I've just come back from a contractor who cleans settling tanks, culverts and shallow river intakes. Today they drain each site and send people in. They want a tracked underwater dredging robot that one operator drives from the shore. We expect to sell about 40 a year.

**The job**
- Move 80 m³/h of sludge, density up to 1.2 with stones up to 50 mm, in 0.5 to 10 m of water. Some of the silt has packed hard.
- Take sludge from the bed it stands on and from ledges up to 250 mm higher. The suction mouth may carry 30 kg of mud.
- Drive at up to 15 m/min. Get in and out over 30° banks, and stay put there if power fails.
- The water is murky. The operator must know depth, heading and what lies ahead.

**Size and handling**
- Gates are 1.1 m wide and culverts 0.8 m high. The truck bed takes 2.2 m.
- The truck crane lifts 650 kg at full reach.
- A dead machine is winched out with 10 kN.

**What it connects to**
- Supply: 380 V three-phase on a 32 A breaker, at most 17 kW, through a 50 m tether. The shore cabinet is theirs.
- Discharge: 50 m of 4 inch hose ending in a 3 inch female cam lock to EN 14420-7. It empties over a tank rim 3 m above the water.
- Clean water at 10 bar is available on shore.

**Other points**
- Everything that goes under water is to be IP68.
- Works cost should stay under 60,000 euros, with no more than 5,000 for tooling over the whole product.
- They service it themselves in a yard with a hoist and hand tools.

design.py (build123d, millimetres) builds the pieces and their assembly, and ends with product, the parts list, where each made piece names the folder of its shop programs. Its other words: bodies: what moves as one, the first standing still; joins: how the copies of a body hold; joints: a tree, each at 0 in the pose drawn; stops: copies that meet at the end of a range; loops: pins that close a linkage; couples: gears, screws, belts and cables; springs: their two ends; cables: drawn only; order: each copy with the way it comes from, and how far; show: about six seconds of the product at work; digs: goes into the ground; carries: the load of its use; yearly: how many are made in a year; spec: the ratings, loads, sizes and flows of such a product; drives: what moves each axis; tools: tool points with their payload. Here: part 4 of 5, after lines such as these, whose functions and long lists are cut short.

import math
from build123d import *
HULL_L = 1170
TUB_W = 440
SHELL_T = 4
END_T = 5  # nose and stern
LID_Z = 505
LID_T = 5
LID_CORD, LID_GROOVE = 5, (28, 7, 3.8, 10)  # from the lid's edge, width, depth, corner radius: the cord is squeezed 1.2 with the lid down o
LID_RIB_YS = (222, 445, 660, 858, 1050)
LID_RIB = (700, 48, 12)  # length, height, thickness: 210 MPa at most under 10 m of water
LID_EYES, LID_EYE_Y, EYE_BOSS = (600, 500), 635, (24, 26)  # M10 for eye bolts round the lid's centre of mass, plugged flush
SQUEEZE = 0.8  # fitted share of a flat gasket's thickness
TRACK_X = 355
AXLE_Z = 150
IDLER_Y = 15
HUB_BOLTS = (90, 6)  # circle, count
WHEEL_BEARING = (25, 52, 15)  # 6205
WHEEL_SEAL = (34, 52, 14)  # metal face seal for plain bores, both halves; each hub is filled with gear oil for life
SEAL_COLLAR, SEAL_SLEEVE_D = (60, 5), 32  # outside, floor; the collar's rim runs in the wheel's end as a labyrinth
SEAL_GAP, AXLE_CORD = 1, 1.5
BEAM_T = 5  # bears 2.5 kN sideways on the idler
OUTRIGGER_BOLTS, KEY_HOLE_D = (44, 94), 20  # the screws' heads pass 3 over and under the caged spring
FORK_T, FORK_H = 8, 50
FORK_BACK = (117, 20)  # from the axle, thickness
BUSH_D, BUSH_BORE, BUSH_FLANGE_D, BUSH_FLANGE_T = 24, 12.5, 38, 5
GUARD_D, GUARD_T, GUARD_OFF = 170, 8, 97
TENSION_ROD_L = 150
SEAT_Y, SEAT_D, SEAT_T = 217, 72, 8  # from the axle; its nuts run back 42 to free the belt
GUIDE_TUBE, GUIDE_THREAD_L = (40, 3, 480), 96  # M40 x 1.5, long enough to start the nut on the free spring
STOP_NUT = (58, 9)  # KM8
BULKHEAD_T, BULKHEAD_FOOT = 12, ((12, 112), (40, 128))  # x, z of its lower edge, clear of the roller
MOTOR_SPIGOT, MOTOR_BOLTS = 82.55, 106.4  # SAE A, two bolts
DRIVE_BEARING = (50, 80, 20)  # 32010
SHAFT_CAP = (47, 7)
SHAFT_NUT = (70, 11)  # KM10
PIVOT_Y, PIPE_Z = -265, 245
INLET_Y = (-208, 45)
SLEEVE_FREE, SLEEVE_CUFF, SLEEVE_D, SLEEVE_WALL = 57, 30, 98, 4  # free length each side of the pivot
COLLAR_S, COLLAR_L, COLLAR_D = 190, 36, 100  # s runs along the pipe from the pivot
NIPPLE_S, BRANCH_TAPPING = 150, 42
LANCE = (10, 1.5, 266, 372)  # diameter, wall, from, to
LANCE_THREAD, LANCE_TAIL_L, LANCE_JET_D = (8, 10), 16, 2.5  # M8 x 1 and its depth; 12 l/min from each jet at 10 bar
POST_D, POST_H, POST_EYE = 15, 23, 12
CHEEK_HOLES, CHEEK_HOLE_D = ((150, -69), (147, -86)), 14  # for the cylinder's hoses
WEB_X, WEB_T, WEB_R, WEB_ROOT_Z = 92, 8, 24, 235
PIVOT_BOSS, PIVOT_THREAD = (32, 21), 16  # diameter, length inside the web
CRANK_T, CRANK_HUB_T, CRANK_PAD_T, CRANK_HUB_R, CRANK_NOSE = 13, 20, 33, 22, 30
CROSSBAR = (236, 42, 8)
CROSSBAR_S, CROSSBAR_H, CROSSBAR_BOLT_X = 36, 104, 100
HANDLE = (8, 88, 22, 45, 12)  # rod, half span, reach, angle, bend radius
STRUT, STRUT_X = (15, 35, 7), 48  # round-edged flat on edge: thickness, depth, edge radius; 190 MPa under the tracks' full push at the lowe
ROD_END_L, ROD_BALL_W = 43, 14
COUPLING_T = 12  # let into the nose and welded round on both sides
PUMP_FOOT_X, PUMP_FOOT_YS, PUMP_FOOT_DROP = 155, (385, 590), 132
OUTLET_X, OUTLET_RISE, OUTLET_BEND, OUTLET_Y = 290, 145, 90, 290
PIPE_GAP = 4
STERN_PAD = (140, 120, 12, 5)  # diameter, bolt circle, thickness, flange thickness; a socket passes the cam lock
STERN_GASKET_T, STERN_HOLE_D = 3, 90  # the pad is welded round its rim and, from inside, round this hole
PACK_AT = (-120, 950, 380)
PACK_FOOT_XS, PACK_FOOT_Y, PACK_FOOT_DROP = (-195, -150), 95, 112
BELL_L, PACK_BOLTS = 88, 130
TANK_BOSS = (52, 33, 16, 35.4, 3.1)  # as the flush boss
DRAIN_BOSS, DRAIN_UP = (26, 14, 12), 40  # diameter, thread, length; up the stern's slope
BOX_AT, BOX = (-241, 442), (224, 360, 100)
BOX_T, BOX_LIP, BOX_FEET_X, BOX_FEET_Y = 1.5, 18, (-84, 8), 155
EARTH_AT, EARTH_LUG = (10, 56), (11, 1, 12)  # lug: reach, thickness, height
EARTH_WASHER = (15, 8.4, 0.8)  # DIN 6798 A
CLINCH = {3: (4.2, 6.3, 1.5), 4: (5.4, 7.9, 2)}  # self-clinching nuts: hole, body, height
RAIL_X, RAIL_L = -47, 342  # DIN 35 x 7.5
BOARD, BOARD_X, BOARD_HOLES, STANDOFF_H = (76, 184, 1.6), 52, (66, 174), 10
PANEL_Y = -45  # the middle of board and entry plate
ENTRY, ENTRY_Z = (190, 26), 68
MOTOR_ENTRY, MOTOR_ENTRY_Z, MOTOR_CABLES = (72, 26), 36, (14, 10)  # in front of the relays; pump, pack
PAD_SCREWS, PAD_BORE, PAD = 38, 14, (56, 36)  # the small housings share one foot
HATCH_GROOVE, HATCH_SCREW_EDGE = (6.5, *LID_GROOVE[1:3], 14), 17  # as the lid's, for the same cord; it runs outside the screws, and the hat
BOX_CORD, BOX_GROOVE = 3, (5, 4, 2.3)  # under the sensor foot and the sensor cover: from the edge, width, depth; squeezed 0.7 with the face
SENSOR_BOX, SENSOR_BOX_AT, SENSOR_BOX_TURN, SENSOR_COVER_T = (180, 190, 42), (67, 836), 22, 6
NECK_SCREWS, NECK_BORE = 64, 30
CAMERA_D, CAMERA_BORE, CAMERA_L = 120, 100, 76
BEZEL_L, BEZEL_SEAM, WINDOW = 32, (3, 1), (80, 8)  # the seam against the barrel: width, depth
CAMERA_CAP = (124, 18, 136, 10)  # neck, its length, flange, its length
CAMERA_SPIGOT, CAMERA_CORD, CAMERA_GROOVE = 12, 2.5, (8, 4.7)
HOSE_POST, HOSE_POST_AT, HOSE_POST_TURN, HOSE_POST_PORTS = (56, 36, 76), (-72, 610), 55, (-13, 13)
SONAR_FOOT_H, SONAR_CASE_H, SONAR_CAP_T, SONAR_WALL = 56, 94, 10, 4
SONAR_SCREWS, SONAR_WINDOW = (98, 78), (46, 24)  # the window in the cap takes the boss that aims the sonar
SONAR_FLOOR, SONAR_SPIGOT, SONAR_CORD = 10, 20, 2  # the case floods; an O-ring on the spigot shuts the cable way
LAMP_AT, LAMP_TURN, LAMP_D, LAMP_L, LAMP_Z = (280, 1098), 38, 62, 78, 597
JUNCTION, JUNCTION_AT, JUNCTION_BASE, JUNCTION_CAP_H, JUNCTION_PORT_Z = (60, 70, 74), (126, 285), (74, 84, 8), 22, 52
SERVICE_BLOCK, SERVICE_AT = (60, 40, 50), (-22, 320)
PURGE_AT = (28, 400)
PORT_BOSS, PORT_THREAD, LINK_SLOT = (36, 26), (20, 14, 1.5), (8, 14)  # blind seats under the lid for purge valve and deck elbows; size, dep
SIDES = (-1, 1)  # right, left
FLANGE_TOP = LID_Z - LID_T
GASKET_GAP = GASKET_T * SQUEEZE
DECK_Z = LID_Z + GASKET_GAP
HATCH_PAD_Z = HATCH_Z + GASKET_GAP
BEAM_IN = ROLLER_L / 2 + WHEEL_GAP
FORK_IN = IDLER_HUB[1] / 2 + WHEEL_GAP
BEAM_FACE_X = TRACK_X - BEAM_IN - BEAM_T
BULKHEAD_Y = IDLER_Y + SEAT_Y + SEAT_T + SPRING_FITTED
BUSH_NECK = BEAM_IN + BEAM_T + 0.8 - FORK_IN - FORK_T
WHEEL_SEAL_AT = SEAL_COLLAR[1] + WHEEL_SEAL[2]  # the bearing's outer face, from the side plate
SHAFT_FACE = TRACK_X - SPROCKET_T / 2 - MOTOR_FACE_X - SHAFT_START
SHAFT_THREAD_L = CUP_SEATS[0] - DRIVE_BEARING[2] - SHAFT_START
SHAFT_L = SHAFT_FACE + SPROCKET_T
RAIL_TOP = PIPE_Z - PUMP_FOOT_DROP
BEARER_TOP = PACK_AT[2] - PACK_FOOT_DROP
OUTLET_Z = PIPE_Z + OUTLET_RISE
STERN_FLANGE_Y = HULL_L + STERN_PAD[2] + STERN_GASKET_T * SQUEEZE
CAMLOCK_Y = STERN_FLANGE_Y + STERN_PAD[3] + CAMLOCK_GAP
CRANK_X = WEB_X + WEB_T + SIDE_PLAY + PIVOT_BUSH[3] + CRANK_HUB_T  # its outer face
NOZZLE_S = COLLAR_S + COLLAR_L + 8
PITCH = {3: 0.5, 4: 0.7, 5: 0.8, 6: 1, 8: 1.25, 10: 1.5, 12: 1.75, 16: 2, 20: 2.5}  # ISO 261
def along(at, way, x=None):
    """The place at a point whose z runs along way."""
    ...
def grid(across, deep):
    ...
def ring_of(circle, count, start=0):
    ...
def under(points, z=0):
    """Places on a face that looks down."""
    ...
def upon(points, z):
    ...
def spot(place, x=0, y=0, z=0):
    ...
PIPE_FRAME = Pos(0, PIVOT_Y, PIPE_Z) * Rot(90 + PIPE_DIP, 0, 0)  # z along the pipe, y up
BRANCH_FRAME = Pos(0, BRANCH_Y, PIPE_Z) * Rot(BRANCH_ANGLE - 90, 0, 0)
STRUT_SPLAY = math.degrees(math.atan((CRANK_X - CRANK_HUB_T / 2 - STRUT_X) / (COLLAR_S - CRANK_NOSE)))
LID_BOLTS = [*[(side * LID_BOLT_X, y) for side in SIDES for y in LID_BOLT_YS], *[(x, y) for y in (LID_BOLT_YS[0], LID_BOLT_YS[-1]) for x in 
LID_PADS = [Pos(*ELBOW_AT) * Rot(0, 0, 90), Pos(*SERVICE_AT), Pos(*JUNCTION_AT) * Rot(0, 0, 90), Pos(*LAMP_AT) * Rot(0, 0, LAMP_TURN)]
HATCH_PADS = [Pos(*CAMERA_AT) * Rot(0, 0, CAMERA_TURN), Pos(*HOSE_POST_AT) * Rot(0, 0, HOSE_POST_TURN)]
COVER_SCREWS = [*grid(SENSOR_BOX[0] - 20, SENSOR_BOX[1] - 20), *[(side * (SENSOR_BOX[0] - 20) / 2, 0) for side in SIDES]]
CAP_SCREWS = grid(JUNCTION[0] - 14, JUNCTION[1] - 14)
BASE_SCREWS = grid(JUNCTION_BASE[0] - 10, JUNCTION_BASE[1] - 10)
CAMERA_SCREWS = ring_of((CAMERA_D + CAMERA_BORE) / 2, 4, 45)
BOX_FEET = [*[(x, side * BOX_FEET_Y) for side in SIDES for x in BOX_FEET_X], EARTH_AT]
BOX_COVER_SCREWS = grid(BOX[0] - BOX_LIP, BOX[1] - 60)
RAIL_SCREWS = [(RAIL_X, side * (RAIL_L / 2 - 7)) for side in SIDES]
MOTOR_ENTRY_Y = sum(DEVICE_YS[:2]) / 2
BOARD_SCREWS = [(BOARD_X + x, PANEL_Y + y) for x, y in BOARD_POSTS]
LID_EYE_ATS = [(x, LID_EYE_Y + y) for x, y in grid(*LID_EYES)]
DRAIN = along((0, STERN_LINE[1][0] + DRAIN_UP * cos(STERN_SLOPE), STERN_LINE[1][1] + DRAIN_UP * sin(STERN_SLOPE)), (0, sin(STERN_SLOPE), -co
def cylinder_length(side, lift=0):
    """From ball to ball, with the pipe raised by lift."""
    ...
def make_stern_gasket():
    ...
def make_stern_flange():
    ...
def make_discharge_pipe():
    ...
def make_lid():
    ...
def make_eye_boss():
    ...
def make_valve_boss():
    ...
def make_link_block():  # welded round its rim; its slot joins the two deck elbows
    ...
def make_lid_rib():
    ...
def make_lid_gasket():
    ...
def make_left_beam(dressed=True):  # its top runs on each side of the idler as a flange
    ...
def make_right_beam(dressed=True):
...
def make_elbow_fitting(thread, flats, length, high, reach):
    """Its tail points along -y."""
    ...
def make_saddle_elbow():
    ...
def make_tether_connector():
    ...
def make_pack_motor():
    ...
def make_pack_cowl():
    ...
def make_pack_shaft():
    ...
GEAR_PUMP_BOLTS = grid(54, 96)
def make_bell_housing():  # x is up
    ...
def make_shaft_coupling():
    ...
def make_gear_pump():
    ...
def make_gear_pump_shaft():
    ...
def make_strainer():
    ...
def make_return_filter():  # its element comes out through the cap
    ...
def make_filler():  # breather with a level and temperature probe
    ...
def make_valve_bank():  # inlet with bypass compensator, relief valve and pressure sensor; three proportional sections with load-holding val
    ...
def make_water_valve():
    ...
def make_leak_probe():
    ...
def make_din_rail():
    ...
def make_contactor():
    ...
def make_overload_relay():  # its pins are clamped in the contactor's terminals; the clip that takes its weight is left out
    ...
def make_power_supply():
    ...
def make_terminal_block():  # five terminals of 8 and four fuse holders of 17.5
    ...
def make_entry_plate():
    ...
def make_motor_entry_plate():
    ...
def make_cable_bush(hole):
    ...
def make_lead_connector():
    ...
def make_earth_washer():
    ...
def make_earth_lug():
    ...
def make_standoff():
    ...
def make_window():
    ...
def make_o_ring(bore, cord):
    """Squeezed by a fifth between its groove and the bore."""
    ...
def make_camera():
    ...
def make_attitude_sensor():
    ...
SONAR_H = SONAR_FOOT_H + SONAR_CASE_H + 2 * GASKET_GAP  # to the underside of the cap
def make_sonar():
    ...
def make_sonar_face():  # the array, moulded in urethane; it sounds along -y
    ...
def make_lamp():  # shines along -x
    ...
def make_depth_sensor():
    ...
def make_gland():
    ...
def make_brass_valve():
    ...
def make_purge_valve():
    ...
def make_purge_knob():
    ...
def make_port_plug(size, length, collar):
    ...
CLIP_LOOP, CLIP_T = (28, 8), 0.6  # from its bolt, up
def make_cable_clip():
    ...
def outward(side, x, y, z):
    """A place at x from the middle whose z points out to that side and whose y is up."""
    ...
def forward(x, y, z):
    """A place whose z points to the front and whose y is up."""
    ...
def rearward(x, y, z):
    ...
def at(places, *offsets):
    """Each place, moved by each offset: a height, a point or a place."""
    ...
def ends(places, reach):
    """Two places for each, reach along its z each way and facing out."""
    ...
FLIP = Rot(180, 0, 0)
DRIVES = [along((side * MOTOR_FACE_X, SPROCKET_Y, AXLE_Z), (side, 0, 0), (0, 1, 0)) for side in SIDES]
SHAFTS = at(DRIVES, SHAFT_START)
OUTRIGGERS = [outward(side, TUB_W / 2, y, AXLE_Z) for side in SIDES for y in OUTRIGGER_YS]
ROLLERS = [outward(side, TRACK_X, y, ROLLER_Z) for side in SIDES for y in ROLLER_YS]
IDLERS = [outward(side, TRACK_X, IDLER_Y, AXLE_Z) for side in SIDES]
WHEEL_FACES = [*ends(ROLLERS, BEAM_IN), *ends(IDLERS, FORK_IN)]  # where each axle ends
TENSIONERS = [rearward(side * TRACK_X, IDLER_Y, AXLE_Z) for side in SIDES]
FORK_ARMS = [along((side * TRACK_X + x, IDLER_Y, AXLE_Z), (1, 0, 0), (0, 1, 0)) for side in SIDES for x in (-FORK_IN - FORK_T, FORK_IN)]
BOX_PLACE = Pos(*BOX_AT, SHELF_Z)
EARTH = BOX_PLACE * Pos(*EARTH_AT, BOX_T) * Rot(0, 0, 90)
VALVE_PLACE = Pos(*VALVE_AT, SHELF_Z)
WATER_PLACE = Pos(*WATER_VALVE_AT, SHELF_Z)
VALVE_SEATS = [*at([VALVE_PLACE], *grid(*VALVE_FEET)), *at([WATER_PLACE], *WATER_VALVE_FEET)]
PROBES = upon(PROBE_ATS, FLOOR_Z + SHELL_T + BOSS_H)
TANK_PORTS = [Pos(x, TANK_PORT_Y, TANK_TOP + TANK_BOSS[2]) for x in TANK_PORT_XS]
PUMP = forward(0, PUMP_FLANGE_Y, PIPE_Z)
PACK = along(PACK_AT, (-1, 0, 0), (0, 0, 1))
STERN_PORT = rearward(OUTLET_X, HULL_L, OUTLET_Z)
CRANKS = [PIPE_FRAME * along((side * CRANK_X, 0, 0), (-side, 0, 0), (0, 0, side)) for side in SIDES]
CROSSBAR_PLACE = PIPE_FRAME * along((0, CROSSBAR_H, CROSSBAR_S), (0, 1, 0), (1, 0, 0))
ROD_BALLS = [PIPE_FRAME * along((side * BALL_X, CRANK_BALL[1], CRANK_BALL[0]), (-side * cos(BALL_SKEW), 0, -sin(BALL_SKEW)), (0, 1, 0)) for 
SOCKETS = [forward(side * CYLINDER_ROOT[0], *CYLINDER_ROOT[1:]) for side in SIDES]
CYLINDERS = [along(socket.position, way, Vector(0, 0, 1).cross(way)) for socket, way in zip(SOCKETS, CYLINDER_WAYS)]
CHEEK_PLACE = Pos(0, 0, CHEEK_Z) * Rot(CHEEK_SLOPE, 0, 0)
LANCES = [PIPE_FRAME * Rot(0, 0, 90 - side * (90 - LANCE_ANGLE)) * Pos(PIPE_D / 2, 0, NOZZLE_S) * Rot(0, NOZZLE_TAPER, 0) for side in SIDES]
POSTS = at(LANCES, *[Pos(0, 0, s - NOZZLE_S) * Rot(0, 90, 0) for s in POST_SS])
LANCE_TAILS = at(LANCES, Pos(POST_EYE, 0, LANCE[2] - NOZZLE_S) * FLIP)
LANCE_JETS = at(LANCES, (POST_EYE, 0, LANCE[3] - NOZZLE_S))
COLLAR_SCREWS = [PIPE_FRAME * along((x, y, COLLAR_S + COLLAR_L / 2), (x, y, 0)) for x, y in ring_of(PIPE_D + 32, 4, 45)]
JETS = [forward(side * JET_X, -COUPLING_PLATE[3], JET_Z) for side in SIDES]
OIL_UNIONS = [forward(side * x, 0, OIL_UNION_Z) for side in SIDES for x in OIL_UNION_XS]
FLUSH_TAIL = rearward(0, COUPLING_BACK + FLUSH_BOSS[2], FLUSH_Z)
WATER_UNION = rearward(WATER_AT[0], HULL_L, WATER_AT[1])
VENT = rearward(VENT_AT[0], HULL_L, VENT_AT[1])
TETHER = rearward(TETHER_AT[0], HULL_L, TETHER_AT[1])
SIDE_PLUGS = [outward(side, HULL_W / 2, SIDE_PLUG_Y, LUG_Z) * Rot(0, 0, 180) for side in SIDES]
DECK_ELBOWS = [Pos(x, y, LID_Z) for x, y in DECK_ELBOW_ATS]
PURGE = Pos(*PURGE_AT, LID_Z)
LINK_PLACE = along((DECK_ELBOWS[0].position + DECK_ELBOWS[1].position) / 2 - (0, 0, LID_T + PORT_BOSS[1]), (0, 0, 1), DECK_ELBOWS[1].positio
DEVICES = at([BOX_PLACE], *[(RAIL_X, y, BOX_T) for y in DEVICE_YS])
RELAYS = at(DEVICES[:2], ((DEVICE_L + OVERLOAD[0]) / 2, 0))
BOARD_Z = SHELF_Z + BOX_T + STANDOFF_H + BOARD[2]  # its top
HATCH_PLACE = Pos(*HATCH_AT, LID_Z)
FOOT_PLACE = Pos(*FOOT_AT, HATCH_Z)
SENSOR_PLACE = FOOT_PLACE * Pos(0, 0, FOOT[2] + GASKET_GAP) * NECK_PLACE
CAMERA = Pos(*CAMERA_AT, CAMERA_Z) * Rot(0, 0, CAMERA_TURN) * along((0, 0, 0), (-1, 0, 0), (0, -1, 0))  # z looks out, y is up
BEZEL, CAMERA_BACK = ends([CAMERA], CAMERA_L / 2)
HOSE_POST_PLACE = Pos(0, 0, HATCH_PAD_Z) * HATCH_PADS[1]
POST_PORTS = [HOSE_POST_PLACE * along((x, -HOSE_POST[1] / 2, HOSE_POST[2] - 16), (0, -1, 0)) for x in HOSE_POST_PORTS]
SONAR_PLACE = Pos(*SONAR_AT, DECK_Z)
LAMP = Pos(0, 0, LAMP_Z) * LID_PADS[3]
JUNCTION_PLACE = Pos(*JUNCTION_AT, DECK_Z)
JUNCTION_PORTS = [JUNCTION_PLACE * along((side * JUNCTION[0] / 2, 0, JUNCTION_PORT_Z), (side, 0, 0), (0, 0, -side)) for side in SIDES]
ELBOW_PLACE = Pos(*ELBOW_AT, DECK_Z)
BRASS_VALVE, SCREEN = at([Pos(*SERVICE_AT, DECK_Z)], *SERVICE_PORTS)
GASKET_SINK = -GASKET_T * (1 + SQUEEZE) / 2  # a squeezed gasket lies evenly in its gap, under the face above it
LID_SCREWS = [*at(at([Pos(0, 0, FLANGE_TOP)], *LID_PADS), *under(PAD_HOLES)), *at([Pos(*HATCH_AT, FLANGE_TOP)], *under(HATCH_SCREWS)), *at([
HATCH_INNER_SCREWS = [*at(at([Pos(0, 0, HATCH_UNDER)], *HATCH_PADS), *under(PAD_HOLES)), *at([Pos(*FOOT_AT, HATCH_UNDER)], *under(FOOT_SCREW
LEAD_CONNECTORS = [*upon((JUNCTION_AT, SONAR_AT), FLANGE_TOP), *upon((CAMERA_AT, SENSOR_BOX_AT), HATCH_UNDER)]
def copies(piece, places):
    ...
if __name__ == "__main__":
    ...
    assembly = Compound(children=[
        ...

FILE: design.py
        *copies(make_slotted_nut(DRIVE_BEARING[0], *SHAFT_NUT), at(SHAFTS, SHAFT_THREAD_L - SHAFT_NUT[1])),  # Shaft nut
        *copies(make_shaft_cap(), at(SHAFTS, SHAFT_L - SHAFT_CAP[1] - 1)),  # Shaft cap
        *copies(make_sprocket(), at(SHAFTS, SHAFT_FACE)),  # Sprocket
        *copies(make_hex_bolt(10, 30), at(SHAFTS, *upon(ring_of(*HUB_BOLTS), SHAFT_L))),  # Sprocket bolt
        *copies(make_travel_motor(), DRIVES),  # Travel motor
        *copies(make_travel_motor_shaft(), DRIVES),  # Travel motor shaft
        *copies(make_cap_screw(12, 30), at(DRIVES, *under(ring_of(MOTOR_BOLTS, 2, 90), -14))),  # Motor screw
        Pos(-TRACK_X, 0, 0) * make_right_beam(),  # Right beam-1
        Pos(TRACK_X, 0, 0) * make_left_beam(),  # Left beam-1
        *copies(make_spring_bulkhead(), at(TENSIONERS, BULKHEAD_Y - IDLER_Y)),  # Spring bulkhead
        *copies(make_cap_screw(12, 20), at(OUTRIGGERS, *upon(grid(*OUTRIGGER_BOLTS), BEAM_FACE_X + BEAM_T - TUB_W / 2))),  # Beam screw
        *copies(make_roller(), ROLLERS),  # Roller
        *copies(make_roller_axle(), ROLLERS),  # Roller axle
        *copies(make_idler(), IDLERS),  # Idler
        *copies(make_idler_axle(), IDLERS),  # Idler axle
        *copies(make_bearing_inner(), at(WHEEL_FACES, -WHEEL_SEAL_AT - WHEEL_BEARING[2])),  # Bearing inner ring
        *copies(make_bearing_outer(), at(WHEEL_FACES, -WHEEL_SEAL_AT - WHEEL_BEARING[2])),  # Bearing outer ring
        *copies(make_seal_sleeve(), at(WHEEL_FACES, -WHEEL_SEAL_AT)),  # Seal sleeve
        *copies(make_face_seal(*WHEEL_SEAL), at(WHEEL_FACES, -WHEEL_SEAL_AT)),  # Wheel seal
        *copies(make_face_seal(*WHEEL_SEAL), at(WHEEL_FACES, Pos(0, 0, -SEAL_COLLAR[1]) * FLIP)),  # Wheel seal seat
        *copies(make_o_ring(AXLE_GROOVE[0], AXLE_CORD), at(WHEEL_FACES, AXLE_GROOVE[1] / 2 - SEAL_COLLAR[1])),  # Axle ring
        *copies(make_seal_collar(), at(WHEEL_FACES, FLIP)),  # Seal collar
        *copies(make_hex_bolt(12, 25), ends(ROLLERS, BEAM_IN + BEAM_T)),  # Roller bolt
        *copies(make_fork_arm(), FORK_ARMS),  # Fork arm
        *copies(make_fork_back(), at(TENSIONERS, FORK_BACK[0])),  # Fork back
        *copies(make_slide_bush(), at(IDLERS, FORK_IN + FORK_T)),  # Slide bush
        *copies(make_guard_bush(), at(IDLERS, FLIP * Pos(0, 0, FORK_IN + FORK_T))),  # Guard bush
        *copies(make_idler_guard(), at(IDLERS, FLIP * Pos(0, 0, GUARD_OFF))),  # Idler guard
        *copies(make_hex_bolt(12, 40), at(IDLERS, FORK_IN + FORK_T + BUSH_NECK + BUSH_FLANGE_T)),  # Idler bolt
        *copies(make_hex_bolt(12, 65), at(IDLERS, FLIP * Pos(0, 0, GUARD_OFF + GUARD_T))),  # Guard bolt
        *copies(make_tension_rod(), at(TENSIONERS, FORK_BACK[0] + TENSION_ROD_L)),  # Tension rod
        *copies(make_nut(20, 30, 18), at(TENSIONERS, SEAT_Y - 18)),  # Tension nut
        *copies(make_nut(20, 30, 10), at(TENSIONERS, sum(FORK_BACK), SEAT_Y - 28)),  # Jam nut
        *copies(make_slotted_nut(GUIDE_TUBE[0], *STOP_NUT), at(TENSIONERS, BULKHEAD_Y + BULKHEAD_T - IDLER_Y)),  # Stop nut
        *copies(make_spring_seat(), at(TENSIONERS, SEAT_Y)),  # Spring seat
        *copies(make_spring_guide(), at(TENSIONERS, SEAT_Y + SEAT_T)),  # Spring guide
        *copies(make_recoil_spring(), at(TENSIONERS, SEAT_Y + SEAT_T)),  # Recoil spring
        *copies(make_rubber_track(), [Pos(side * TRACK_X, IDLER_Y, AXLE_Z) for side in SIDES]),  # Rubber track
        PUMP * make_pump_motor(),  # Pump motor-1
        PUMP * make_pump_cowl(),  # Pump cowl-1
        PUMP * make_pump_shaft(),  # Pump shaft-1
        PUMP * make_pump_lantern(),  # Pump lantern-1
        PUMP * make_pump_seal(),  # Pump seal-1
        PUMP * make_pump_volute(),  # Pump volute-1
        PUMP * make_pump_cover(),  # Pump cover-1
        PUMP * make_impeller(),  # Impeller-1
        *copies(make_hex_bolt(10, 35), [Pos(side * PUMP_FOOT_X, y, RAIL_TOP + 16) for side in SIDES for y in PUMP_FOOT_YS]),  # Pump bolt
        *copies(make_pipe_coupling(), [forward(0, INLET_Y[1] + PIPE_GAP / 2, PIPE_Z), forward(OUTLET_X, OUTLET_Y + PIPE_GAP / 2, OUTLET_Z)]),  # Pipe coupling
        rearward(OUTLET_X, OUTLET_Y + PIPE_GAP, OUTLET_Z) * make_discharge_pipe(),  # Discharge pipe-1
        STERN_PORT * Pos(0, 0, STERN_PAD[2] - STERN_GASKET_T * (1 - SQUEEZE) / 2) * make_stern_gasket(),  # Stern gasket-1
        rearward(OUTLET_X, STERN_FLANGE_Y, OUTLET_Z) * make_stern_flange(),  # Stern flange-1
        rearward(OUTLET_X, CAMLOCK_Y, OUTLET_Z) * make_camlock(),  # Camlock-1
        *copies(make_hex_bolt(8, 16), at([rearward(OUTLET_X, STERN_FLANGE_Y + STERN_PAD[3], OUTLET_Z)], *ring_of(STERN_PAD[1], 4, 45))),  # Stern bolt
        PACK * make_pack_motor(),  # Pack motor-1
        PACK * make_pack_cowl(),  # Pack cowl-1
        PACK * make_pack_shaft(),  # Pack shaft-1
        PACK * make_bell_housing(),  # Bell housing-1
        PACK * make_shaft_coupling(),  # Shaft coupling-1
        PACK * make_gear_pump(),  # Gear pump-1
        PACK * make_gear_pump_shaft(),  # Gear pump shaft-1
        *copies(make_cap_screw(8, 25), at([PACK], *upon(ring_of(PACK_BOLTS, 4, 45), 12), *upon(GEAR_PUMP_BOLTS, BELL_L + 13))),  # Pack screw
        *copies(make_hex_bolt(10, 30), [Pos(x, PACK_AT[1] + side * PACK_FOOT_Y, BEARER_TOP + 12) for side in SIDES for x in PACK_FOOT_XS]),  # Pack bolt
        TANK_PORTS[0] * make_strainer(),  # Strainer-1
        TANK_PORTS[1] * make_return_filter(),  # Return filter-1
        TANK_PORTS[2] * make_filler(),  # Filler-1
        DRAIN * Pos(0, 0, DRAIN_BOSS[2]) * make_port_plug(DRAIN_BOSS[1], 12, 19),  # Drain plug-1
        VALVE_PLACE * make_valve_bank(),  # Valve bank-1
        WATER_PLACE * make_water_valve(),  # Water valve-1
        *copies(make_cap_screw(8, 18), at(VALVE_SEATS, 8)),  # Valve screw
        *copies(make_leak_probe(), PROBES),  # Leak probe
        BOX_PLACE * make_control_box(),  # Control box-1
        *copies(make_button_screw(8, 12), at([BOX_PLACE], *upon(BOX_FEET[:-1], BOX_T), (*EARTH_AT, BOX_T + EARTH_LUG[1] + EARTH_WASHER[2]))),  # Box screw
        EARTH * make_earth_lug(),  # Earth lug-1
        EARTH * Pos(0, 0, EARTH_LUG[1]) * make_earth_washer(),  # Earth washer-1
        *copies(make_clinch_nut(3), at([BOX_PLACE], *BOARD_SCREWS)),  # Board nut
        *copies(make_clinch_nut(4), at([BOX_PLACE], *RAIL_SCREWS, *upon(BOX_COVER_SCREWS, BOX[2] - 2 * BOX_T))),  # Sheet nut
        BOX_PLACE * Pos(RAIL_X, 0, BOX_T) * make_din_rail(),  # Device rail-1
        *copies(make_contactor(), DEVICES[:2]),  # Contactor
        RELAYS[0] * make_overload_relay(),  # Pump overload-1
        RELAYS[1] * make_overload_relay(),  # Pack overload-1
        DEVICES[2] * make_power_supply(),  # Power supply-1
        DEVICES[3] * make_terminal_block(),  # Terminal block-1
        *copies(make_standoff(), at([BOX_PLACE], *upon(BOARD_SCREWS, BOX_T))),  # Standoff
        BOX_PLACE * Pos(BOARD_X, PANEL_Y, BOX_T + STANDOFF_H) * make_controller_board(),  # Controller board-1
        *copies(make_button_screw(3, 6), at([Pos(*BOX_AT, BOARD_Z)], *BOARD_SCREWS)),  # Board screw
        BOX_PLACE * outward(1, BOX[0] / 2, PANEL_Y, ENTRY_Z) * make_entry_plate(),  # Entry plate-1
        BOX_PLACE * outward(1, BOX[0] / 2, MOTOR_ENTRY_Y, MOTOR_ENTRY_Z) * make_motor_entry_plate(),  # Motor entry plate-1
        BOX_PLACE * Pos(0, 0, BOX[2]) * make_control_cover(),  # Control cover-1
        *copies(make_button_screw(4, 8), at([BOX_PLACE], *upon(RAIL_SCREWS, BOX_T + 1), *upon(BOX_COVER_SCREWS, BOX[2]))),  # Sheet screw
        TETHER * make_tether_connector(),  # Tether connector-1
        TETHER * Pos(0, 0, -END_T) * FLIP * make_nut(32, 41, 8),  # Tether nut-1
        WATER_UNION * make_bulkhead_union(20, 27, 16, 20, 30),  # Water union-1
        VENT * make_capped_fitting(20, 27, 16, 24, 30),  # Vent valve-1
        *copies(make_elbow_fitting(20, 26, 16, 16, 38), SIDE_PLUGS),  # Side connector
        *copies(make_jet_coupling(), JETS),  # Jet coupling
        *copies(make_jet_hose_end(), at(JETS, JET_AXIS)),  # Jet hose end
        FLUSH_TAIL * make_hose_tail(20, 24, 16, 16, 20),  # Flush tail-1
        *copies(make_nut(20, 24, 6), at([*at(JETS, -COUPLING_T), *at([WATER_UNION], -END_T), *at(SIDE_PLUGS, -SHELL_T), *at([VENT], -END_T)], FLIP)),  # Lock nut
        *copies(make_bulkhead_union(12, 17, 16, 10, 18), OIL_UNIONS),  # Oil union
        *copies(make_nut(12, 17, 6), at(OIL_UNIONS, Pos(0, 0, -END_T) * FLIP)),  # Union nut
        *copies(make_ball_socket(), SOCKETS),  # Ball socket
        *copies(make_ball_pin(), CYLINDERS),  # Ball pin
        *copies(make_cylinder_barrel(), CYLINDERS),  # Cylinder barrel
        *copies(make_cylinder_rod(), at(CYLINDERS, cylinder_length(1) - ROD_END_L)),  # Cylinder rod
        *copies(make_rod_end(), at(CYLINDERS, cylinder_length(1))),  # Rod end
        *copies(make_rod_ball(), ROD_BALLS),  # Rod ball
        *copies(make_cap_screw(10, 30), at(ROD_BALLS, ROD_BALL_W / 2)),  # Rod screw
        CYLINDERS[1] * make_stroke_sensor(),  # Stroke sensor-1
        CRANKS[0] * make_right_crank(),  # Right crank-1
        CRANKS[1] * make_left_crank(),  # Left crank-1
        *copies(make_pivot_bush(), at(CRANKS, CRANK_HUB_T)),  # Pivot bush
        *copies(make_pivot_pin(), [outward(side, WEB_X, PIVOT_Y, PIPE_Z) for side in SIDES]),  # Pivot pin
        *copies(make_strut(), [PIPE_FRAME * Rot(0, 0, 90 - side * 90) * Pos((CRANK_X - CRANK_HUB_T / 2 + STRUT_X) / 2, 0, (CRANK_NOSE + COLLAR_S) / 2) * Rot(0, -STRUT_SPLAY, 0) for side in SIDES]),  # Strut
        PIPE_FRAME * Pos(0, 0, COLLAR_S) * make_collar(),  # Collar-1
        *copies(make_hex_bolt(8, 16), COLLAR_SCREWS),  # Collar screw
        CROSSBAR_PLACE * make_crossbar(),  # Crossbar-1
        CROSSBAR_PLACE * Pos(0, CROSSBAR[1] / 2, CROSSBAR[2] + HANDLE[0] / 2) * make_handle(),  # Handle-1
        *copies(make_hex_bolt(10, 25), at([CROSSBAR_PLACE], *[(side * CROSSBAR_BOLT_X, 0, CROSSBAR[2]) for side in SIDES])),  # Crossbar bolt
        Pos(0, PIVOT_Y, PIPE_Z) * make_sleeve(),  # Sleeve-1
        PIPE_FRAME * Pos(0, 0, SLEEVE_FREE) * make_sleeve_cuff(),  # Sleeve cuff-1
        *copies(make_sleeve_clamp(), at([forward(0, INLET_Y[0] + SLEEVE_CUFF / 2, PIPE_Z), PIPE_FRAME * Pos(0, 0, SLEEVE_FREE + SLEEVE_CUFF / 2)], Rot(0, 0, 180))),  # Sleeve clamp
        PIPE_FRAME * Pos(0, 0, SLEEVE_FREE) * make_suction_pipe(),  # Suction pipe-1
        PIPE_FRAME * Pos(0, 0, NOZZLE_S) * make_nozzle(),  # Nozzle-1
        *copies(make_lance_post(), POSTS),  # Lance post
        *copies(make_lance(), at(LANCES, (POST_EYE, 0, LANCE[2] - NOZZLE_S))),  # Lance
        *copies(make_hose_tail(LANCE_THREAD[0], 10, 8, 10, LANCE_TAIL_L), LANCE_TAILS),  # Lance tail
        *copies(make_lance_jet(), LANCE_JETS),  # Lance jet
        *copies(make_grub_screw(5, 10), at(POSTS, POST_EYE + LANCE[0] / 2 + 10)),  # Lance screw
        PIPE_FRAME * Pos(0, 0, NIPPLE_S) * make_saddle_elbow(),  # Pipe elbow-1
        BRANCH_FRAME * BRANCH_PORT * make_hose_tail(10, 13, 10, 11, 16),  # Branch tail-1
        Pos(0, HULL_L / 2, FLANGE_TOP - LID_GROOVE[2] / 2) * make_lid_gasket(),  # Lid gasket-1
        Pos(0, 0, FLANGE_TOP) * make_lid(),  # Lid-1
        *copies(make_lid_rib(), [forward(0, y + LID_RIB[2] / 2, FLANGE_TOP) for y in LID_RIB_YS]),  # Lid rib
        *copies(make_eye_boss(), upon(LID_EYE_ATS, FLANGE_TOP - EYE_BOSS[1])),  # Eye boss
        *copies(make_grub_screw(10, 16), upon(LID_EYE_ATS, LID_Z)),  # Eye plug
        Pos(*PURGE_AT, FLANGE_TOP - PORT_BOSS[1]) * make_valve_boss(),  # Valve boss-1
        LINK_PLACE * make_link_block(),  # Link block-1
        *copies(make_hex_bolt(10, 16), [*upon(LID_BOLTS[:-1], LID_Z), Pos(*LID_BOLTS[-1], LID_Z + CLIP_T)]),  # Lid bolt
        Pos(*LID_BOLTS[-1], LID_Z) * make_cable_clip(),  # Cable clip-1
        *copies(make_cable_bush(CHEEK_HOLE_D), at([CHEEK_PLACE], *[(side * x, y) for side in SIDES for x, y in CHEEK_HOLES])),  # Cable bush
        *copies(make_lead_connector(), LEAD_CONNECTORS),  # Lead connector
        *copies(make_pad_gasket(), [*at([Pos(0, 0, DECK_Z + GASKET_SINK)], *LID_PADS), *at([Pos(0, 0, HATCH_PAD_Z + GASKET_SINK)], *HATCH_PADS)]),  # Pad gasket
        *copies(make_cap_screw(6, 16), [*LID_SCREWS, *HATCH_INNER_SCREWS]),  # Deck screw
        HATCH_PLACE * Pos(0, 0, HATCH_GROOVE[2] / 2) * make_hatch_gasket(),  # Hatch gasket-1
        HATCH_PLACE * make_hatch(),  # Hatch-1
        FOOT_PLACE * Pos(0, 0, BOX_GROOVE[2] / 2) * make_foot_gasket(),  # Foot gasket-1
        FOOT_PLACE * make_sensor_foot(),  # Sensor foot-1
        SENSOR_PLACE * Pos(0, 0, GASKET_SINK) * make_neck_gasket(),  # Neck gasket-1
        SENSOR_PLACE * make_sensor_box(),  # Sensor box-1
        *copies(make_cap_screw(6, 25), at([SENSOR_PLACE], *upon(ring_of(NECK_SCREWS, 4, 45), 12))),  # Neck screw
        SENSOR_PLACE * Pos(0, SENSOR_SCREWS[0][1], 12) * make_attitude_sensor(),  # Attitude sensor-1
        SENSOR_PLACE * Pos(0, 0, SENSOR_BOX[2] - BOX_GROOVE[2] / 2) * make_cover_gasket(),  # Cover gasket-1
        SENSOR_PLACE * Pos(0, 0, SENSOR_BOX[2]) * make_sensor_cover(),  # Sensor cover-1
        *copies(make_button_screw(5, 16), at([SENSOR_PLACE], *upon(COVER_SCREWS, SENSOR_BOX[2] + SENSOR_COVER_T))),  # Cover screw
        Pos(0, 0, HATCH_PAD_Z) * HATCH_PADS[0] * make_camera_saddle(),  # Camera saddle-1
        Pos(0, 0, HATCH_PAD_Z) * HATCH_PADS[0] * SADDLE_BOND * make_button_screw(5, 8),  # Saddle screw-1
        CAMERA * Pos(0, 0, -CAMERA_L / 2) * make_camera_barrel(),  # Camera barrel-1
        BEZEL * make_camera_bezel(),  # Camera bezel-1
        BEZEL * Pos(0, 0, BEZEL_L - WINDOW[1] - 2) * make_window(),  # Window-1
        CAMERA_BACK * make_camera_cap(),  # Camera cap-1
        *copies(make_o_ring(CAMERA_BORE, CAMERA_CORD), at([BEZEL, CAMERA_BACK], -sum(CAMERA_GROOVE) / 2)),  # Camera ring
        CAMERA * Pos(0, 0, CAMERA_SPIGOT - CAMERA_L / 2) * make_camera(),  # Camera-1
        *copies(make_cap_screw(4, 30), at([BEZEL], *upon(CAMERA_SCREWS, BEZEL_L - 12))),  # Bezel screw
        *copies(make_cap_screw(4, 35), at([CAMERA_BACK], *upon(CAMERA_SCREWS, CAMERA_CAP[1] + CAMERA_CAP[3]))),  # Camera screw
        *copies(make_cap_screw(4, 8), [*at([SENSOR_PLACE], *upon(SENSOR_SCREWS, 15)), *at([CAMERA], *[(side * 34, 0, CAMERA_SPIGOT + 3 - CAMERA_L / 2) for side in SIDES])]),  # Module screw
        HOSE_POST_PLACE * make_hose_post(),  # Hose post-1

        *copies(make_port_plug(10, 6, 14), [HOSE_POST_PLACE * along((-HOSE_POST[0] / 2, 0, HOSE_POST[2] - 16), (-1, 0, 0)), *at([ELBOW_PLACE], *ELBOW_PLUGS), *at(DRIVES, *OIL_PORTS)]),  # Port plug
        *copies(make_hose_ferrule(), POST_PORTS),  # Hose ferrule
        *copies(make_sonar_gasket(), at([SONAR_PLACE], *[z + GASKET_SINK for z in (0, SONAR_FOOT_H + GASKET_GAP, SONAR_H)])),  # Sonar gasket
        SONAR_PLACE * make_sonar_foot(),  # Sonar foot-1
        *copies(make_button_screw(4, 8), at([SONAR_PLACE], *SONAR_DRAIN_ATS)),  # Foot screw
        *copies(make_cap_screw(4, 8), at([JUNCTION_PLACE], *upon(BASE_SCREWS, JUNCTION_BASE[2]))),  # Base screw
        SONAR_PLACE * make_sonar(),  # Sonar-1
        SONAR_PLACE * make_sonar_face(),  # Sonar face-1
        SONAR_PLACE * Pos(0, 0, 4.4) * make_o_ring(SONAR_SPIGOT, SONAR_CORD),  # Spigot seal-1
        SONAR_PLACE * Pos(0, 0, SONAR_FOOT_H + GASKET_GAP) * make_sonar_case(),  # Sonar case-1
        SONAR_PLACE * Pos(0, 0, SONAR_H) * make_sonar_cap(),  # Sonar cap-1
        *copies(make_cap_screw(6, 110), at([SONAR_PLACE], *upon(grid(*SONAR_SCREWS), SONAR_H + SONAR_CAP_T - 5))),  # Sonar screw
        Pos(0, 0, DECK_Z) * LID_PADS[3] * make_lamp_post(),  # Lamp post-1
        LAMP * make_lamp(),  # Lamp-1
        JUNCTION_PLACE * make_junction_block(),  # Junction block-1
        JUNCTION_PLACE * Pos(0, 0, JUNCTION[2] + GASKET_GAP + GASKET_SINK) * make_junction_gasket(),  # Junction gasket-1
        JUNCTION_PLACE * Pos(0, 0, JUNCTION[2] + GASKET_GAP) * make_junction_cap(),  # Junction cap-1
        *copies(make_cap_screw(4, 25), at([JUNCTION_PLACE], *upon(CAP_SCREWS, JUNCTION[2] + GASKET_GAP + JUNCTION_CAP_H - 5))),  # Junction screw
        JUNCTION_PORTS[0] * make_depth_sensor(),  # Depth sensor-1
        JUNCTION_PORTS[1] * make_gland(),  # Gland-1
        ELBOW_PLACE * make_elbow_housing(),  # Elbow housing-1
        *copies(make_hose_tail(14, 19, 9, 17, 18), at([ELBOW_PLACE], *ELBOW_PORTS)),  # Hose tail
        Pos(*SERVICE_AT, DECK_Z) * make_service_block(),  # Service block-1
        BRASS_VALVE * make_brass_valve(),  # Brass valve-1
        SCREEN * make_capped_fitting(14, 17, 9, 14, 14),  # Depth screen-1
        PURGE * make_purge_valve(),  # Purge valve-1
        PURGE * make_purge_knob(),  # Purge knob-1
        *copies(make_elbow_fitting(20, 26, 16, 28, 28), DECK_ELBOWS),  # Deck elbow
    ])


# Pieces

GREEN, BLUE, BLACK, GREY, DARK = "#5db030 paint", "#1485cc paint", "black paint", "#c9ccc8 paint", "#33373a paint"
MOTOR_BLUE = "#2f5f8f paint"
S355, STAINLESS, ALUMINIUM = "structural steel S355", "stainless steel 316", "aluminium 6061-T6"


def made(material, finish, *names):
    return {name: {"folder": name.lower().replace(" ", "_"), "material": material, "finish": finish} for name in names}


def standard(finish, sizes):
    return {name: {"bought": size, "finish": finish} for name, size in sizes.items()}


def unit(title, material, finish, grams):
    """A bought unit; grams gives each of its parts."""
    return {name: {"bought": title, "material": material, "finish": finish, "grams": weight} for name, weight in grams.items()}


def thread(male, size, pitch, start, end, place=Location()):
    return {"male": male, "d": size, "pitch": pitch, "from": spot(place, z=start), "to": spot(place, z=end)}


PIECES = {
    **made(S355, GREEN, "Tub", "Right side", "Left side", "Nose", "Stern", "Rib", "Floor rib", "Side flange", "Front flange", "Rear flange", "Pump rail", "Pack bearer", "Tank wall", "Tank boss", "Mounting boss", "Anchor boss", "Flush boss",
           "Coupling plate", "Lifting lug", "Recovery eye", "Stern pad", "Outrigger", "Outrigger plate", "Drive housing", "Doubler", "Right cheek", "Left cheek", "Cheek web", "Pivot boss",
           "Flush branch", "Flush reducer", "Right crank", "Left crank", "Strut", "Crossbar", "Handle", "Lid", "Lid rib", "Idler guard", "Front lug", "Drain boss", "Eye boss", "Valve boss", "Link block"),
    **made("wear steel 450 HB", GREEN, "Inlet tube"),
    **made(S355, BLACK, "Flush neck", "Right beam", "Left beam", "Spring bulkhead", "Fork arm", "Fork back", "Collar", "Suction pipe", "Nozzle", "Lance post"),
    **made(S355, "zinc steel", "Spring seat", "Spring guide"),
    **made(STAINLESS, "stainless steel", "Seal sleeve", "Slide bush", "Guard bush", "Pivot pin", "Discharge pipe", "Stern flange"),
    **made(STAINLESS, "blackened steel", "Lance"),
    **made("steel C45", BLACK, "Roller"),
    **made("steel C45", "zinc steel", "Roller axle", "Idler axle", "Seal collar"),
    **made("stainless steel 420", "stainless steel", "Drive shaft", "Drive collar"),
    **made("wear steel 450 HB", BLACK, "Sprocket"),
    **made("ductile iron", BLACK, "Idler"),
    **made("spring steel", BLACK, "Recoil spring"),
    **made("galvanised steel DX51D", "zinc steel", "Control box", "Control cover"),
    **made("FR4", "green plastic", "Controller board"),
    **made("rubber NBR", "black rubber", "Stern gasket", "Pad gasket", "Neck gasket", "Sonar gasket", "Junction gasket"),
    **made(ALUMINIUM, BLUE, "Hatch", "Sensor foot", "Sensor box", "Sensor cover"),
    **made(ALUMINIUM, "aluminium", "Camera barrel", "Camera bezel", "Camera saddle", "Junction block", "Junction cap"),
    **made(ALUMINIUM, BLACK, "Camera cap", "Hose post", "Lamp post"),
    **made(ALUMINIUM, GREY, "Sonar foot", "Sonar case", "Sonar cap"),
    **made(ALUMINIUM, DARK, "Elbow housing", "Service block"),
    **made(S355, GREEN, "Stop pad"),
    # All fasteners are A4-80, the dark ones with black oxide, and are set with thread locker; finish names only their look
    **standard("blackened steel", {"Lid bolt": "ISO4017 M10x16", "Crossbar bolt": "ISO4017 M10x25", "Collar screw": "ISO4017 M8x16", "Bezel screw": "ISO4762 M4x30", "Camera screw": "ISO4762 M4x35",
                                   "Junction screw": "ISO4762 M4x25", "Sonar screw": "ISO4762 M6x110", "Cover screw": "ISO7380 M5x16", "Foot screw": "ISO7380 M4x8"}),
    **standard("stainless steel", {"Sprocket bolt": "ISO4017 M10x30", "Beam screw": "ISO4762 M12x20", "Roller bolt": "ISO4017 M12x25", "Idler bolt": "ISO4017 M12x40", "Guard bolt": "ISO4017 M12x65",
                                   "Tension rod": f"ROD M20x{TENSION_ROD_L}", "Tension nut": "ISO4032 M20", "Jam nut": "ISO4035 M20", "Valve screw": "ISO4762 M8x18",
                                   "Box screw": "ISO7380 M8x12", "Board screw": "ISO7380 M3x6", "Sheet screw": "ISO7380 M4x8", "Saddle screw": "ISO7380 M5x8", "Lance screw": "ISO4026 M5x10",
                                   "Stern bolt": "ISO4017 M8x16", "Rod screw": "ISO4762 M10x30", "Deck screw": "ISO4762 M6x16", "Neck screw": "ISO4762 M6x25", "Module screw": "ISO4762 M4x8", "Base screw": "ISO4762 M4x8",
                                   "Motor screw": "ISO4762 M12x30", "Pump bolt": "ISO4017 M10x35", "Pack screw": "ISO4762 M8x25", "Pack bolt": "ISO4017 M10x30"}),
    **standard("steel", {"Bearing inner ring": "BEARING 6205", "Bearing outer ring": "BEARING 6205"}),
    **standard(GREEN, {"Eye plug": "ISO4026 M10x16"}),
    **unit("taper roller bearing 32010, 50 x 80 x 20", "bearing steel 100Cr6", "steel", {"Taper cup": 130, "Taper cone": 240}),
    **unit("metal face seal 66 x 86 x 20, 3 bar, two chilled iron rings in NBR washers", "cast iron", "steel", {"Drive seal": 110, "Drive seal runner": 110}),
    **unit("metal face seal 34 x 52 x 14, 3 bar, two chilled iron rings in NBR washers", "cast iron", "steel", {"Wheel seal": 30, "Wheel seal seat": 30}),
    **unit("O-ring 25 x 1.5, NBR", "rubber NBR", "black rubber", {"Axle ring": 0.2}),
    **unit("O-ring 56 x 2, NBR", "rubber NBR", "black rubber", {"Shaft ring": 0.7}),
    **unit("O-ring 82 x 2, NBR", "rubber NBR", "black rubber", {"Pilot ring": 1}),
    **unit("endless O-ring cord 5 mm, 3660 long, NBR 60 Shore A", "rubber NBR", "black rubber", {"Lid gasket": 90}),
    **unit("endless O-ring cord 5 mm, 1325 long, NBR 60 Shore A", "rubber NBR", "black rubber", {"Hatch gasket": 32}),
    **unit("endless O-ring cord 3 mm, 590 long, NBR 60 Shore A", "rubber NBR", "black rubber", {"Foot gasket": 5}),
    **unit("endless O-ring cord 3 mm, 620 long, NBR 60 Shore A", "rubber NBR", "black rubber", {"Cover gasket": 5}),
    **unit("self-locking bearing nut KM10, M50 x 1.5", "steel C45", "steel", {"Shaft nut": 150}),
    **unit("self-locking bearing nut KM8, M40 x 1.5, stainless", STAINLESS, "stainless steel", {"Stop nut": 85}),
    **unit("end cover 47 x 7, NBR on a steel shell", "rubber NBR", "black rubber", {"Shaft cap": 18}),
    **unit("orbital hydraulic motor 250 cm3, 400 N m at 12 MPa, with a case drain and a spring-applied disc brake of 400 N m that 1.2 MPa on a port of its own releases; SAE A flange, 32 mm keyed shaft, G1/2", "cast iron", DARK, {"Travel motor": 7700, "Travel motor shaft": 1900}),
    **unit("rubber track belt 190 x 72 x 36 with steel cords and cores", "rubber NR", "black rubber", {"Rubber track": 22000}),
    **unit("submersible vortex slurry pump DN65 for dry mounting, on its own feet, high-chrome wet parts, 80 m3/h at 13 m, 65 mm solids; liquid-cooled motor 11 kW, 1450 rpm, 380 V, IP68, with thermal contacts; 150 kg at most", "cast iron", MOTOR_BLUE,
           {"Pump motor": 44000, "Pump cowl": 3300, "Pump shaft": 15000, "Pump lantern": 6500, "Pump seal": 250, "Pump volute": 24000, "Pump cover": 6200, "Impeller": 6200}),
    **unit("pipe clamp coupling 73 mm, axially restrained, stainless with an EPDM sleeve", STAINLESS, "stainless steel", {"Pipe coupling": 650}),
    **unit("rubber-lined pipe clamp 44 mm, 33 wide", STAINLESS, BLACK, {"Flush band": 90}),
    **unit("cam lock adapter 3 inch, EN 14420-7, weld end", STAINLESS, "stainless steel", {"Camlock": 940}),
    **unit("IEC induction motor 100L B14, 3 kW, 1440 rpm, 380 V, with thermal contacts", ALUMINIUM, MOTOR_BLUE, {"Pack motor": 16200, "Pack cowl": 500, "Pack shaft": 6300}),
    **unit("bell housing with foot, IEC 100 B14 to group 2 pump", "aluminium A356", "aluminium", {"Bell housing": 2100}),
    **unit("jaw coupling size 24, bores 28 and 18 with keyways", "aluminium A356", "aluminium", {"Shaft coupling": 300}),
    **unit("gear pump group 2, 8 cm3, 11.5 l/min at 12 MPa", ALUMINIUM, "aluminium", {"Gear pump": 2100, "Gear pump shaft": 320}),
    **unit("suction strainer 125 um with stand pipe and swivel elbow DN16, M33 x 2", "mild steel S235", "zinc steel", {"Strainer": 620}),
    **unit("return filter 10 um, 20 l/min, with drop pipe and screw cap, on an adjustable stud M33 x 2 to ISO 6149", ALUMINIUM, "aluminium", {"Return filter": 800}),
    **unit("filler breather with level and temperature probe 24 V, M33 x 2", ALUMINIUM, "aluminium", {"Filler": 220}),
    **unit("load-sensing proportional valve bank, three sections 24 V 0.8 A, with bypass compensator 0.8 MPa, relief valve 12 MPa, load-holding valves and pressure sensor; travel spools open to tank at centre, each with a brake shuttle ahead of its load-holding valves; lift section 0.6 l/min with port reliefs, 12 MPa on the rod side and 6 on the cap side", "cast iron", DARK, {"Valve bank": 8500}),
    **unit("double solenoid water valve 24 V 2 x 10 W, 10 bar, closed without power: two outlets for jets, one for flush", ALUMINIUM, "aluminium", {"Water valve": 1500}),
    **unit("conductive leak probe 24 V, M8", "PA6", "black plastic", {"Leak probe": 40}),
    **unit("top-hat rail EN 60715, 35 x 7.5", "galvanised steel DX51D", "zinc steel", {"Device rail": 80}),
    **unit("contactor 26 A AC-3 with a make auxiliary contact, 45 x 90 x 86, coil 24 V 4 W, rail clip", "PA6", "light grey plastic", {"Contactor": 350}),
    **unit("thermal overload relay 20 to 25 A, set to 22, class 10, trips on a lost phase, automatic reset, with pins and a clip for the contactor", "PA6", "light grey plastic", {"Pump overload": 170}),
    **unit("thermal overload relay 5.5 to 8 A, set to 6.6, class 10, trips on a lost phase, automatic reset, with pins and a clip for the contactor", "PA6", "light grey plastic", {"Pack overload": 170}),
    **unit("rail power supply 220 V to 24 V 6.25 A, 105 x 90 x 55, rail clip", "PA6", "grey plastic", {"Power supply": 320}),
    **unit("terminal group 40 A for three phases, neutral and earth, with four 10 x 38 fuse holders (3 x 10 A aM, 2 A), rail clip", "PA6", "grey plastic", {"Terminal block": 360}),
    **unit("board pillar M3, 10 high, with a 6 mm stud, zinc-plated steel", "free-cutting steel 11SMnPb30", "zinc steel", {"Standoff": 2}),
    **unit("self-clinching nut M3 for a 4.2 hole", "mild steel S235", "zinc steel", {"Board nut": 0.4}),
    **unit("self-clinching nut M4 for a 5.4 hole", "mild steel S235", "zinc steel", {"Sheet nut": 0.8}),
    **unit("angled ring terminal M8 for 4 mm2", "copper", "tin", {"Earth lug": 2}),
    **unit("toothed lock washer DIN 6798 A, M8", STAINLESS, "stainless steel", {"Earth washer": 0.8}),
    **unit("split snap-in cable entry plate for leads with plugs, with strain relief, 190 x 26", "TPE", "grey plastic", {"Entry plate": 35}),
    **unit("split snap-in cable entry plate with strain relief, 72 x 26", "TPE", "grey plastic", {"Motor entry plate": 14}),
    **unit("wet-mate bulkhead plug for the tether's socket, power inlet 600 V 40 A, 5 power and 4 data pins, M32 x 1.5 with O-ring", STAINLESS, "stainless steel", {"Tether connector": 420}),
    **unit("lock nut M32 x 1.5", "brass C360", "brass", {"Tether nut": 35}),
    **unit("weld stud M8 x 16, ISO 13918 PT, stainless", STAINLESS, "blackened steel", {"Anode stud": 6}),
    **unit("lock nut M20 x 1.5", "brass C360", "brass", {"Lock nut": 10}),
    **unit("lock nut M12 x 1.5, stainless", STAINLESS, "stainless steel", {"Union nut": 6}),
    **unit("bulkhead water union M20 x 1.5 with O-ring", STAINLESS, "stainless steel", {"Water union": 140}),
    **unit("bulkhead relief valve 0.2 bar, outward only, with a capped leak-test nipple, M20 x 1.5 with O-ring", STAINLESS, "stainless steel", {"Vent valve": 130}),
    **unit("screw plug M14 x 1.5 with a captive sealing ring", STAINLESS, "stainless steel", {"Drain plug": 18}),
    **unit("bulkhead oil union 6L, M12 x 1.5 with O-ring", STAINLESS, "stainless steel", {"Oil union": 35}),
    **unit("right-angle underwater bulkhead connector, 4 pins, M20 x 1.5 with O-ring", "PA6", "black plastic", {"Side connector": 70}),
    **unit("cam lock coupling 1/2 inch on a bulkhead elbow, M20 x 1.5 with O-ring", STAINLESS, "stainless steel", {"Jet coupling": 620, "Jet hose end": 40}),
    **unit("hose tail 10 mm, M20 x 1.5 with O-ring", STAINLESS, "stainless steel", {"Flush tail": 70}),
    **unit("hose tail 6 mm, M10 x 1", STAINLESS, "blackened steel", {"Branch tail": 15}),
    **unit("crimped hose end 6 mm, M8 x 1 with a sealing ring", STAINLESS, "blackened steel", {"Lance tail": 10}),
    **unit("solid-stream nozzle 2.5 mm, M8 x 1", STAINLESS, "blackened steel", {"Lance jet": 6}),
    **unit("rubber-lined saddle clamp for 73 mm pipe with a 6 mm hose elbow", STAINLESS, "blackened steel", {"Pipe elbow": 65}),
    **unit("hose tail 8 mm, M14 x 1.5 with O-ring", STAINLESS, "blackened steel", {"Hose tail": 35}),
    **unit("hose end 10 mm with a long ferrule, M14 x 1.5 with O-ring", STAINLESS, "blackened steel", {"Hose ferrule": 130}),
    **unit("adjustable hose elbow M20 x 1.5 with O-ring", STAINLESS, "blackened steel", {"Deck elbow": 170}),
    **unit("axial ball joint M12, 18 mm ball", STAINLESS, "stainless steel", {"Ball socket": 95, "Ball pin": 50}),
    **unit("double-acting hydraulic cylinder, bore 20, rod 14, stroke 85, 16 MPa, stainless, with a magnet in the piston", STAINLESS, "stainless steel", {"Cylinder barrel": 300, "Cylinder rod": 160}),
    **unit("rod end ISO 12240-4 K with female thread M10, 10 mm ball bore, 13 degrees of tilt, stainless", STAINLESS, "stainless steel", {"Rod end": 58, "Rod ball": 18}),
    **unit("clamp-on magnetic stroke sensor for cylinders, 100 mm range, 24 V, 4 to 20 mA, IP68", "PA6", "black plastic", {"Stroke sensor": 60}),
    **unit("flanged composite bush 20 x 23 x 21.5, flange 30", "phosphor bronze", "bronze", {"Pivot bush": 22}),
    **unit("wire-reinforced rubber bellows hose with cuffs for 73 mm pipe", "rubber NR", "black rubber", {"Sleeve": 225, "Sleeve cuff": 35}),
    **unit("hose clamp 80 to 85 mm, 16 wide", STAINLESS, "blackened steel", {"Sleeve clamp": 45}),
    **unit("P-clip for 12 mm cable, M10", STAINLESS, "blackened steel", {"Cable clip": 18}),
    **unit("press-in cable bush for a 14 mm hole in 5 mm plate", "PA6", "black plastic", {"Cable bush": 0.3}),
    **unit("potted bulkhead socket M14 x 1 with O-ring, tight to 3 bar from either side, with its keyed, screw-locked M12 plug", "PA6", "black plastic", {"Lead connector": 8}),
    **unit("attitude and heading sensor 24 V 1 W, RS-485", ALUMINIUM, "black plastic", {"Attitude sensor": 110}),
    **unit("toughened glass window 80 x 8", "glass", "clear", {"Window": 100}),
    **unit("O-ring 95 x 2.5, NBR", "rubber NBR", "black rubber", {"Camera ring": 2}),
    **unit("O-ring 16 x 2, NBR", "rubber NBR", "black rubber", {"Spigot seal": 0.2}),
    **unit("zoom camera block 1080p, 24 V 6 W", "ABS", "black plastic", {"Camera": 280}),
    **unit("screw plug M10 x 1 with a captive sealing ring", STAINLESS, "blackened steel", {"Port plug": 6}),
    **unit("potted forward-looking sonar 450 kHz, a fan of beams 60 degrees wide and 30 high, 30 m range, 24 V 4 W, RS-485", "TPU", "black plastic", {"Sonar": 950, "Sonar face": 130}),
    **unit("underwater LED lamp 24 V 20 W, IP68, M12 foot", ALUMINIUM, BLACK, {"Lamp": 420}),
    **unit("pressure sensor 0 to 2.5 bar, 24 V, 4 to 20 mA, M20 x 1.5 with O-ring, its pressure port on the outside", STAINLESS, "blackened steel", {"Depth sensor": 330}),
    **unit("cable gland M20 x 1.5 with O-ring, IP68, for 12 mm cable", "brass C360", "nickel", {"Gland": 45}),
    **unit("three-way valve M14 x 1.5 with O-ring, brass", "brass C360", "brass", {"Brass valve": 300}),
    **unit("sintered screen M14 x 1.5, stainless", STAINLESS, "blackened steel", {"Depth screen": 25}),
    **unit("purge valve with knob and air nipple, on a blind stud M20 x 1.5", "brass C360", "brass", {"Purge valve": 330, "Purge knob": 10}),
}
for piece, finish in {"Pump cowl": "stainless steel", "Sonar face": "#b4b7b3 plastic", "Jet hose end": "black rubber", "Cylinder rod": "chrome", "Purge knob": "#c0281e plastic", "Purge valve": "blackened steel", "Travel motor shaft": "steel", "Pump shaft": "steel", "Pack shaft": "steel"}.items():
    PIECES[piece]["finish"] = finish
for piece, threads in {
    "Drive shaft": [thread(True, DRIVE_BEARING[0], 1.5, 0, SHAFT_THREAD_L + 1)],
    "Shaft nut": [thread(False, DRIVE_BEARING[0], 1.5, 0, SHAFT_NUT[1])],
    "Spring guide": [thread(True, GUIDE_TUBE[0], 1.5, GUIDE_TUBE[2] - GUIDE_THREAD_L, GUIDE_TUBE[2])],
    "Stop nut": [thread(False, GUIDE_TUBE[0], 1.5, 0, STOP_NUT[1])],
    **{name: [thread(False, size, PITCH[size], -CLINCH[size][2], 1.4)] for name, size in {"Board nut": 3, "Sheet nut": 4}.items()},
    "Pivot pin": [thread(True, PIVOT_THREAD, 2, 1 - PIVOT_BOSS[1], -4)],
    "Pivot boss": [thread(False, PIVOT_THREAD, 2, 0, PIVOT_BOSS[1])],
    "Pack motor": [thread(False, 8, 1.25, 0, -16, Pos(*hole)) for hole in ring_of(PACK_BOLTS, 4, 45)],
    "Bell housing": [thread(False, 8, 1.25, BELL_L, BELL_L - 16, Pos(*hole)) for hole in GEAR_PUMP_BOLTS],
    **{name: [thread(True, TANK_BOSS[1], 2, 0, -14)] for name in ("Strainer", "Return filter", "Filler")},
    "Leak probe": [thread(True, 8, 1.25, 0, -10)],
    "Lead connector": [thread(True, PAD_BORE, 1, 0, LID_T)],
    "Standoff": [thread(True, 3, 0.5, 0, -6), thread(False, 3, 0.5, STANDOFF_H, STANDOFF_H - 6)],
    "Tether connector": [thread(True, 32, 1.5, 0, -22)],
    "Tether nut": [thread(False, 32, 1.5, 0, 8)],
    "Lock nut": [thread(False, 20, 1.5, 0, 6)],
    "Union nut": [thread(False, 12, 1.5, 0, 6)],
    "Oil union": [thread(True, 12, 1.5, 0, -16)],
    **{name: [thread(True, 20, 1.5, 0, -long)] for name, long in {"Water union": 16, "Vent valve": 16, "Side connector": 16, "Jet coupling": 20, "Flush tail": 16, "Deck elbow": 16, "Purge valve": 16, "Depth sensor": 11, "Gland": 9}.items()},
    **{name: [thread(True, 14, 1.5, 0, -9)] for name in ("Hose tail", "Hose ferrule", "Brass valve", "Depth screen")},
    "Drain plug": [thread(True, DRAIN_BOSS[1], 1.5, 0, -12)],
    **{name: [thread(True, LANCE_THREAD[0], 1, 0, -long)] for name, long in {"Lance tail": 8, "Lance jet": 7}.items()},
    **{name: [thread(True, 10, 1, 0, -long)] for name, long in {"Branch tail": 10, "Port plug": 6}.items()},
    "Ball socket": [thread(True, 12, 1.75, -14, -34)],
    "Ball pin": [thread(True, 12, 1.75, 22, 38)],
    "Cylinder barrel": [thread(False, 12, 1.75, 22, 42)],
    "Cylinder rod": [thread(True, 10, 1.5, 0, 16)],
    "Rod end": [thread(False, 10, 1.5, -ROD_END_L, 20 - ROD_END_L)],
    "Lamp": [thread(False, 12, 1.75, -LAMP_D / 2 - 4, 14 - LAMP_D / 2)],
}.items():
    PIECES[piece]["threads"] = threads


# Bodies and joints

X, Y, Z = Vector(1, 0, 0), Vector(0, 1, 0), Vector(0, 0, 1)
HANDS = ("right", "left")
WHEELS = [*[(f"{HANDS[k // 4]} roller {k % 4 + 1}", f"Roller-{k + 1}", f"Roller axle-{k + 1}", k // 4) for k in range(8)], *[(f"{hand} idler", f"Idler-{k + 1}", f"Idler axle-{k + 1}", k) for k, hand in enumerate(HANDS)]]


def of(name, first, last=None):
    """The names of copies first to last."""
    return [f"{name}-{k}" for k in range(first, (last or first) + 1)]


def share(k, *names, each=1):
    """The copies that belong to the k-th of several like units, counted from 0."""
    return [copy for name in names for copy in of(name, k * each + 1, (k + 1) * each)]


BODIES = {
    "hull": ["Tub-1", *of("Travel motor", 1, 2)],
    **{f"{hand} sprocket": [*share(k, "Sprocket", "Drive shaft", "Shaft nut", "Shaft cap", "Drive collar", "Drive seal runner", "Shaft ring", "Travel motor shaft"), *share(k, "Taper cone", each=2), *share(k, "Sprocket bolt", each=HUB_BOLTS[1])] for k, hand in enumerate(HANDS)},
    **{f"{hand} fork": [*share(k, "Fork back", "Idler axle", "Slide bush", "Guard bush", "Idler guard", "Idler bolt", "Guard bolt", "Tension rod", "Spring seat", "Spring guide", "Recoil spring", "Tension nut", "Stop nut"),
                        *share(k, "Fork arm", "Jam nut", each=2), *share(8 + k, "Bearing inner ring", "Seal sleeve", "Wheel seal seat", "Axle ring", "Seal collar", each=2)] for k, hand in enumerate(HANDS)},
    **{body: [wheel, *share(k, "Bearing outer ring", "Wheel seal", each=2)] for k, (body, wheel, _, _) in enumerate(WHEELS)},
    "pipe": [*share(0, "Right crank", "Left crank", "Collar", "Crossbar", "Handle", "Suction pipe", "Nozzle", "Pipe elbow"), *share(0, "Pivot bush", "Strut", "Crossbar bolt", "Lance", "Lance tail", "Lance jet", "Rod ball", "Rod screw", each=2),
             *share(0, "Collar screw", "Lance post", "Lance screw", each=4), "Sleeve cuff-1", "Sleeve clamp-2"],
    "right barrel": share(0, "Cylinder barrel", "Ball pin"),
    "left barrel": [*share(1, "Cylinder barrel", "Ball pin"), "Stroke sensor-1"],
    **{f"{hand} rod": share(k, "Cylinder rod", "Rod end") for k, hand in enumerate(HANDS)},
    "pump rotor": ["Pump shaft-1", "Impeller-1"],
    "pack rotor": ["Pack shaft-1", "Shaft coupling-1", "Gear pump shaft-1"],
}


def joined(how, *rows):
    """Rows of a copy and all that is joined to it."""
    return [[other, first, how] for first, *others in rows for other in others]


SHELL = ["Tub-1", "Right side-1", "Left side-1"]
BEAMS, CHEEKS, CRANK_COPIES = ["Right beam-1", "Left beam-1"], ["Right cheek-1", "Left cheek-1"], ["Right crank-1", "Left crank-1"]
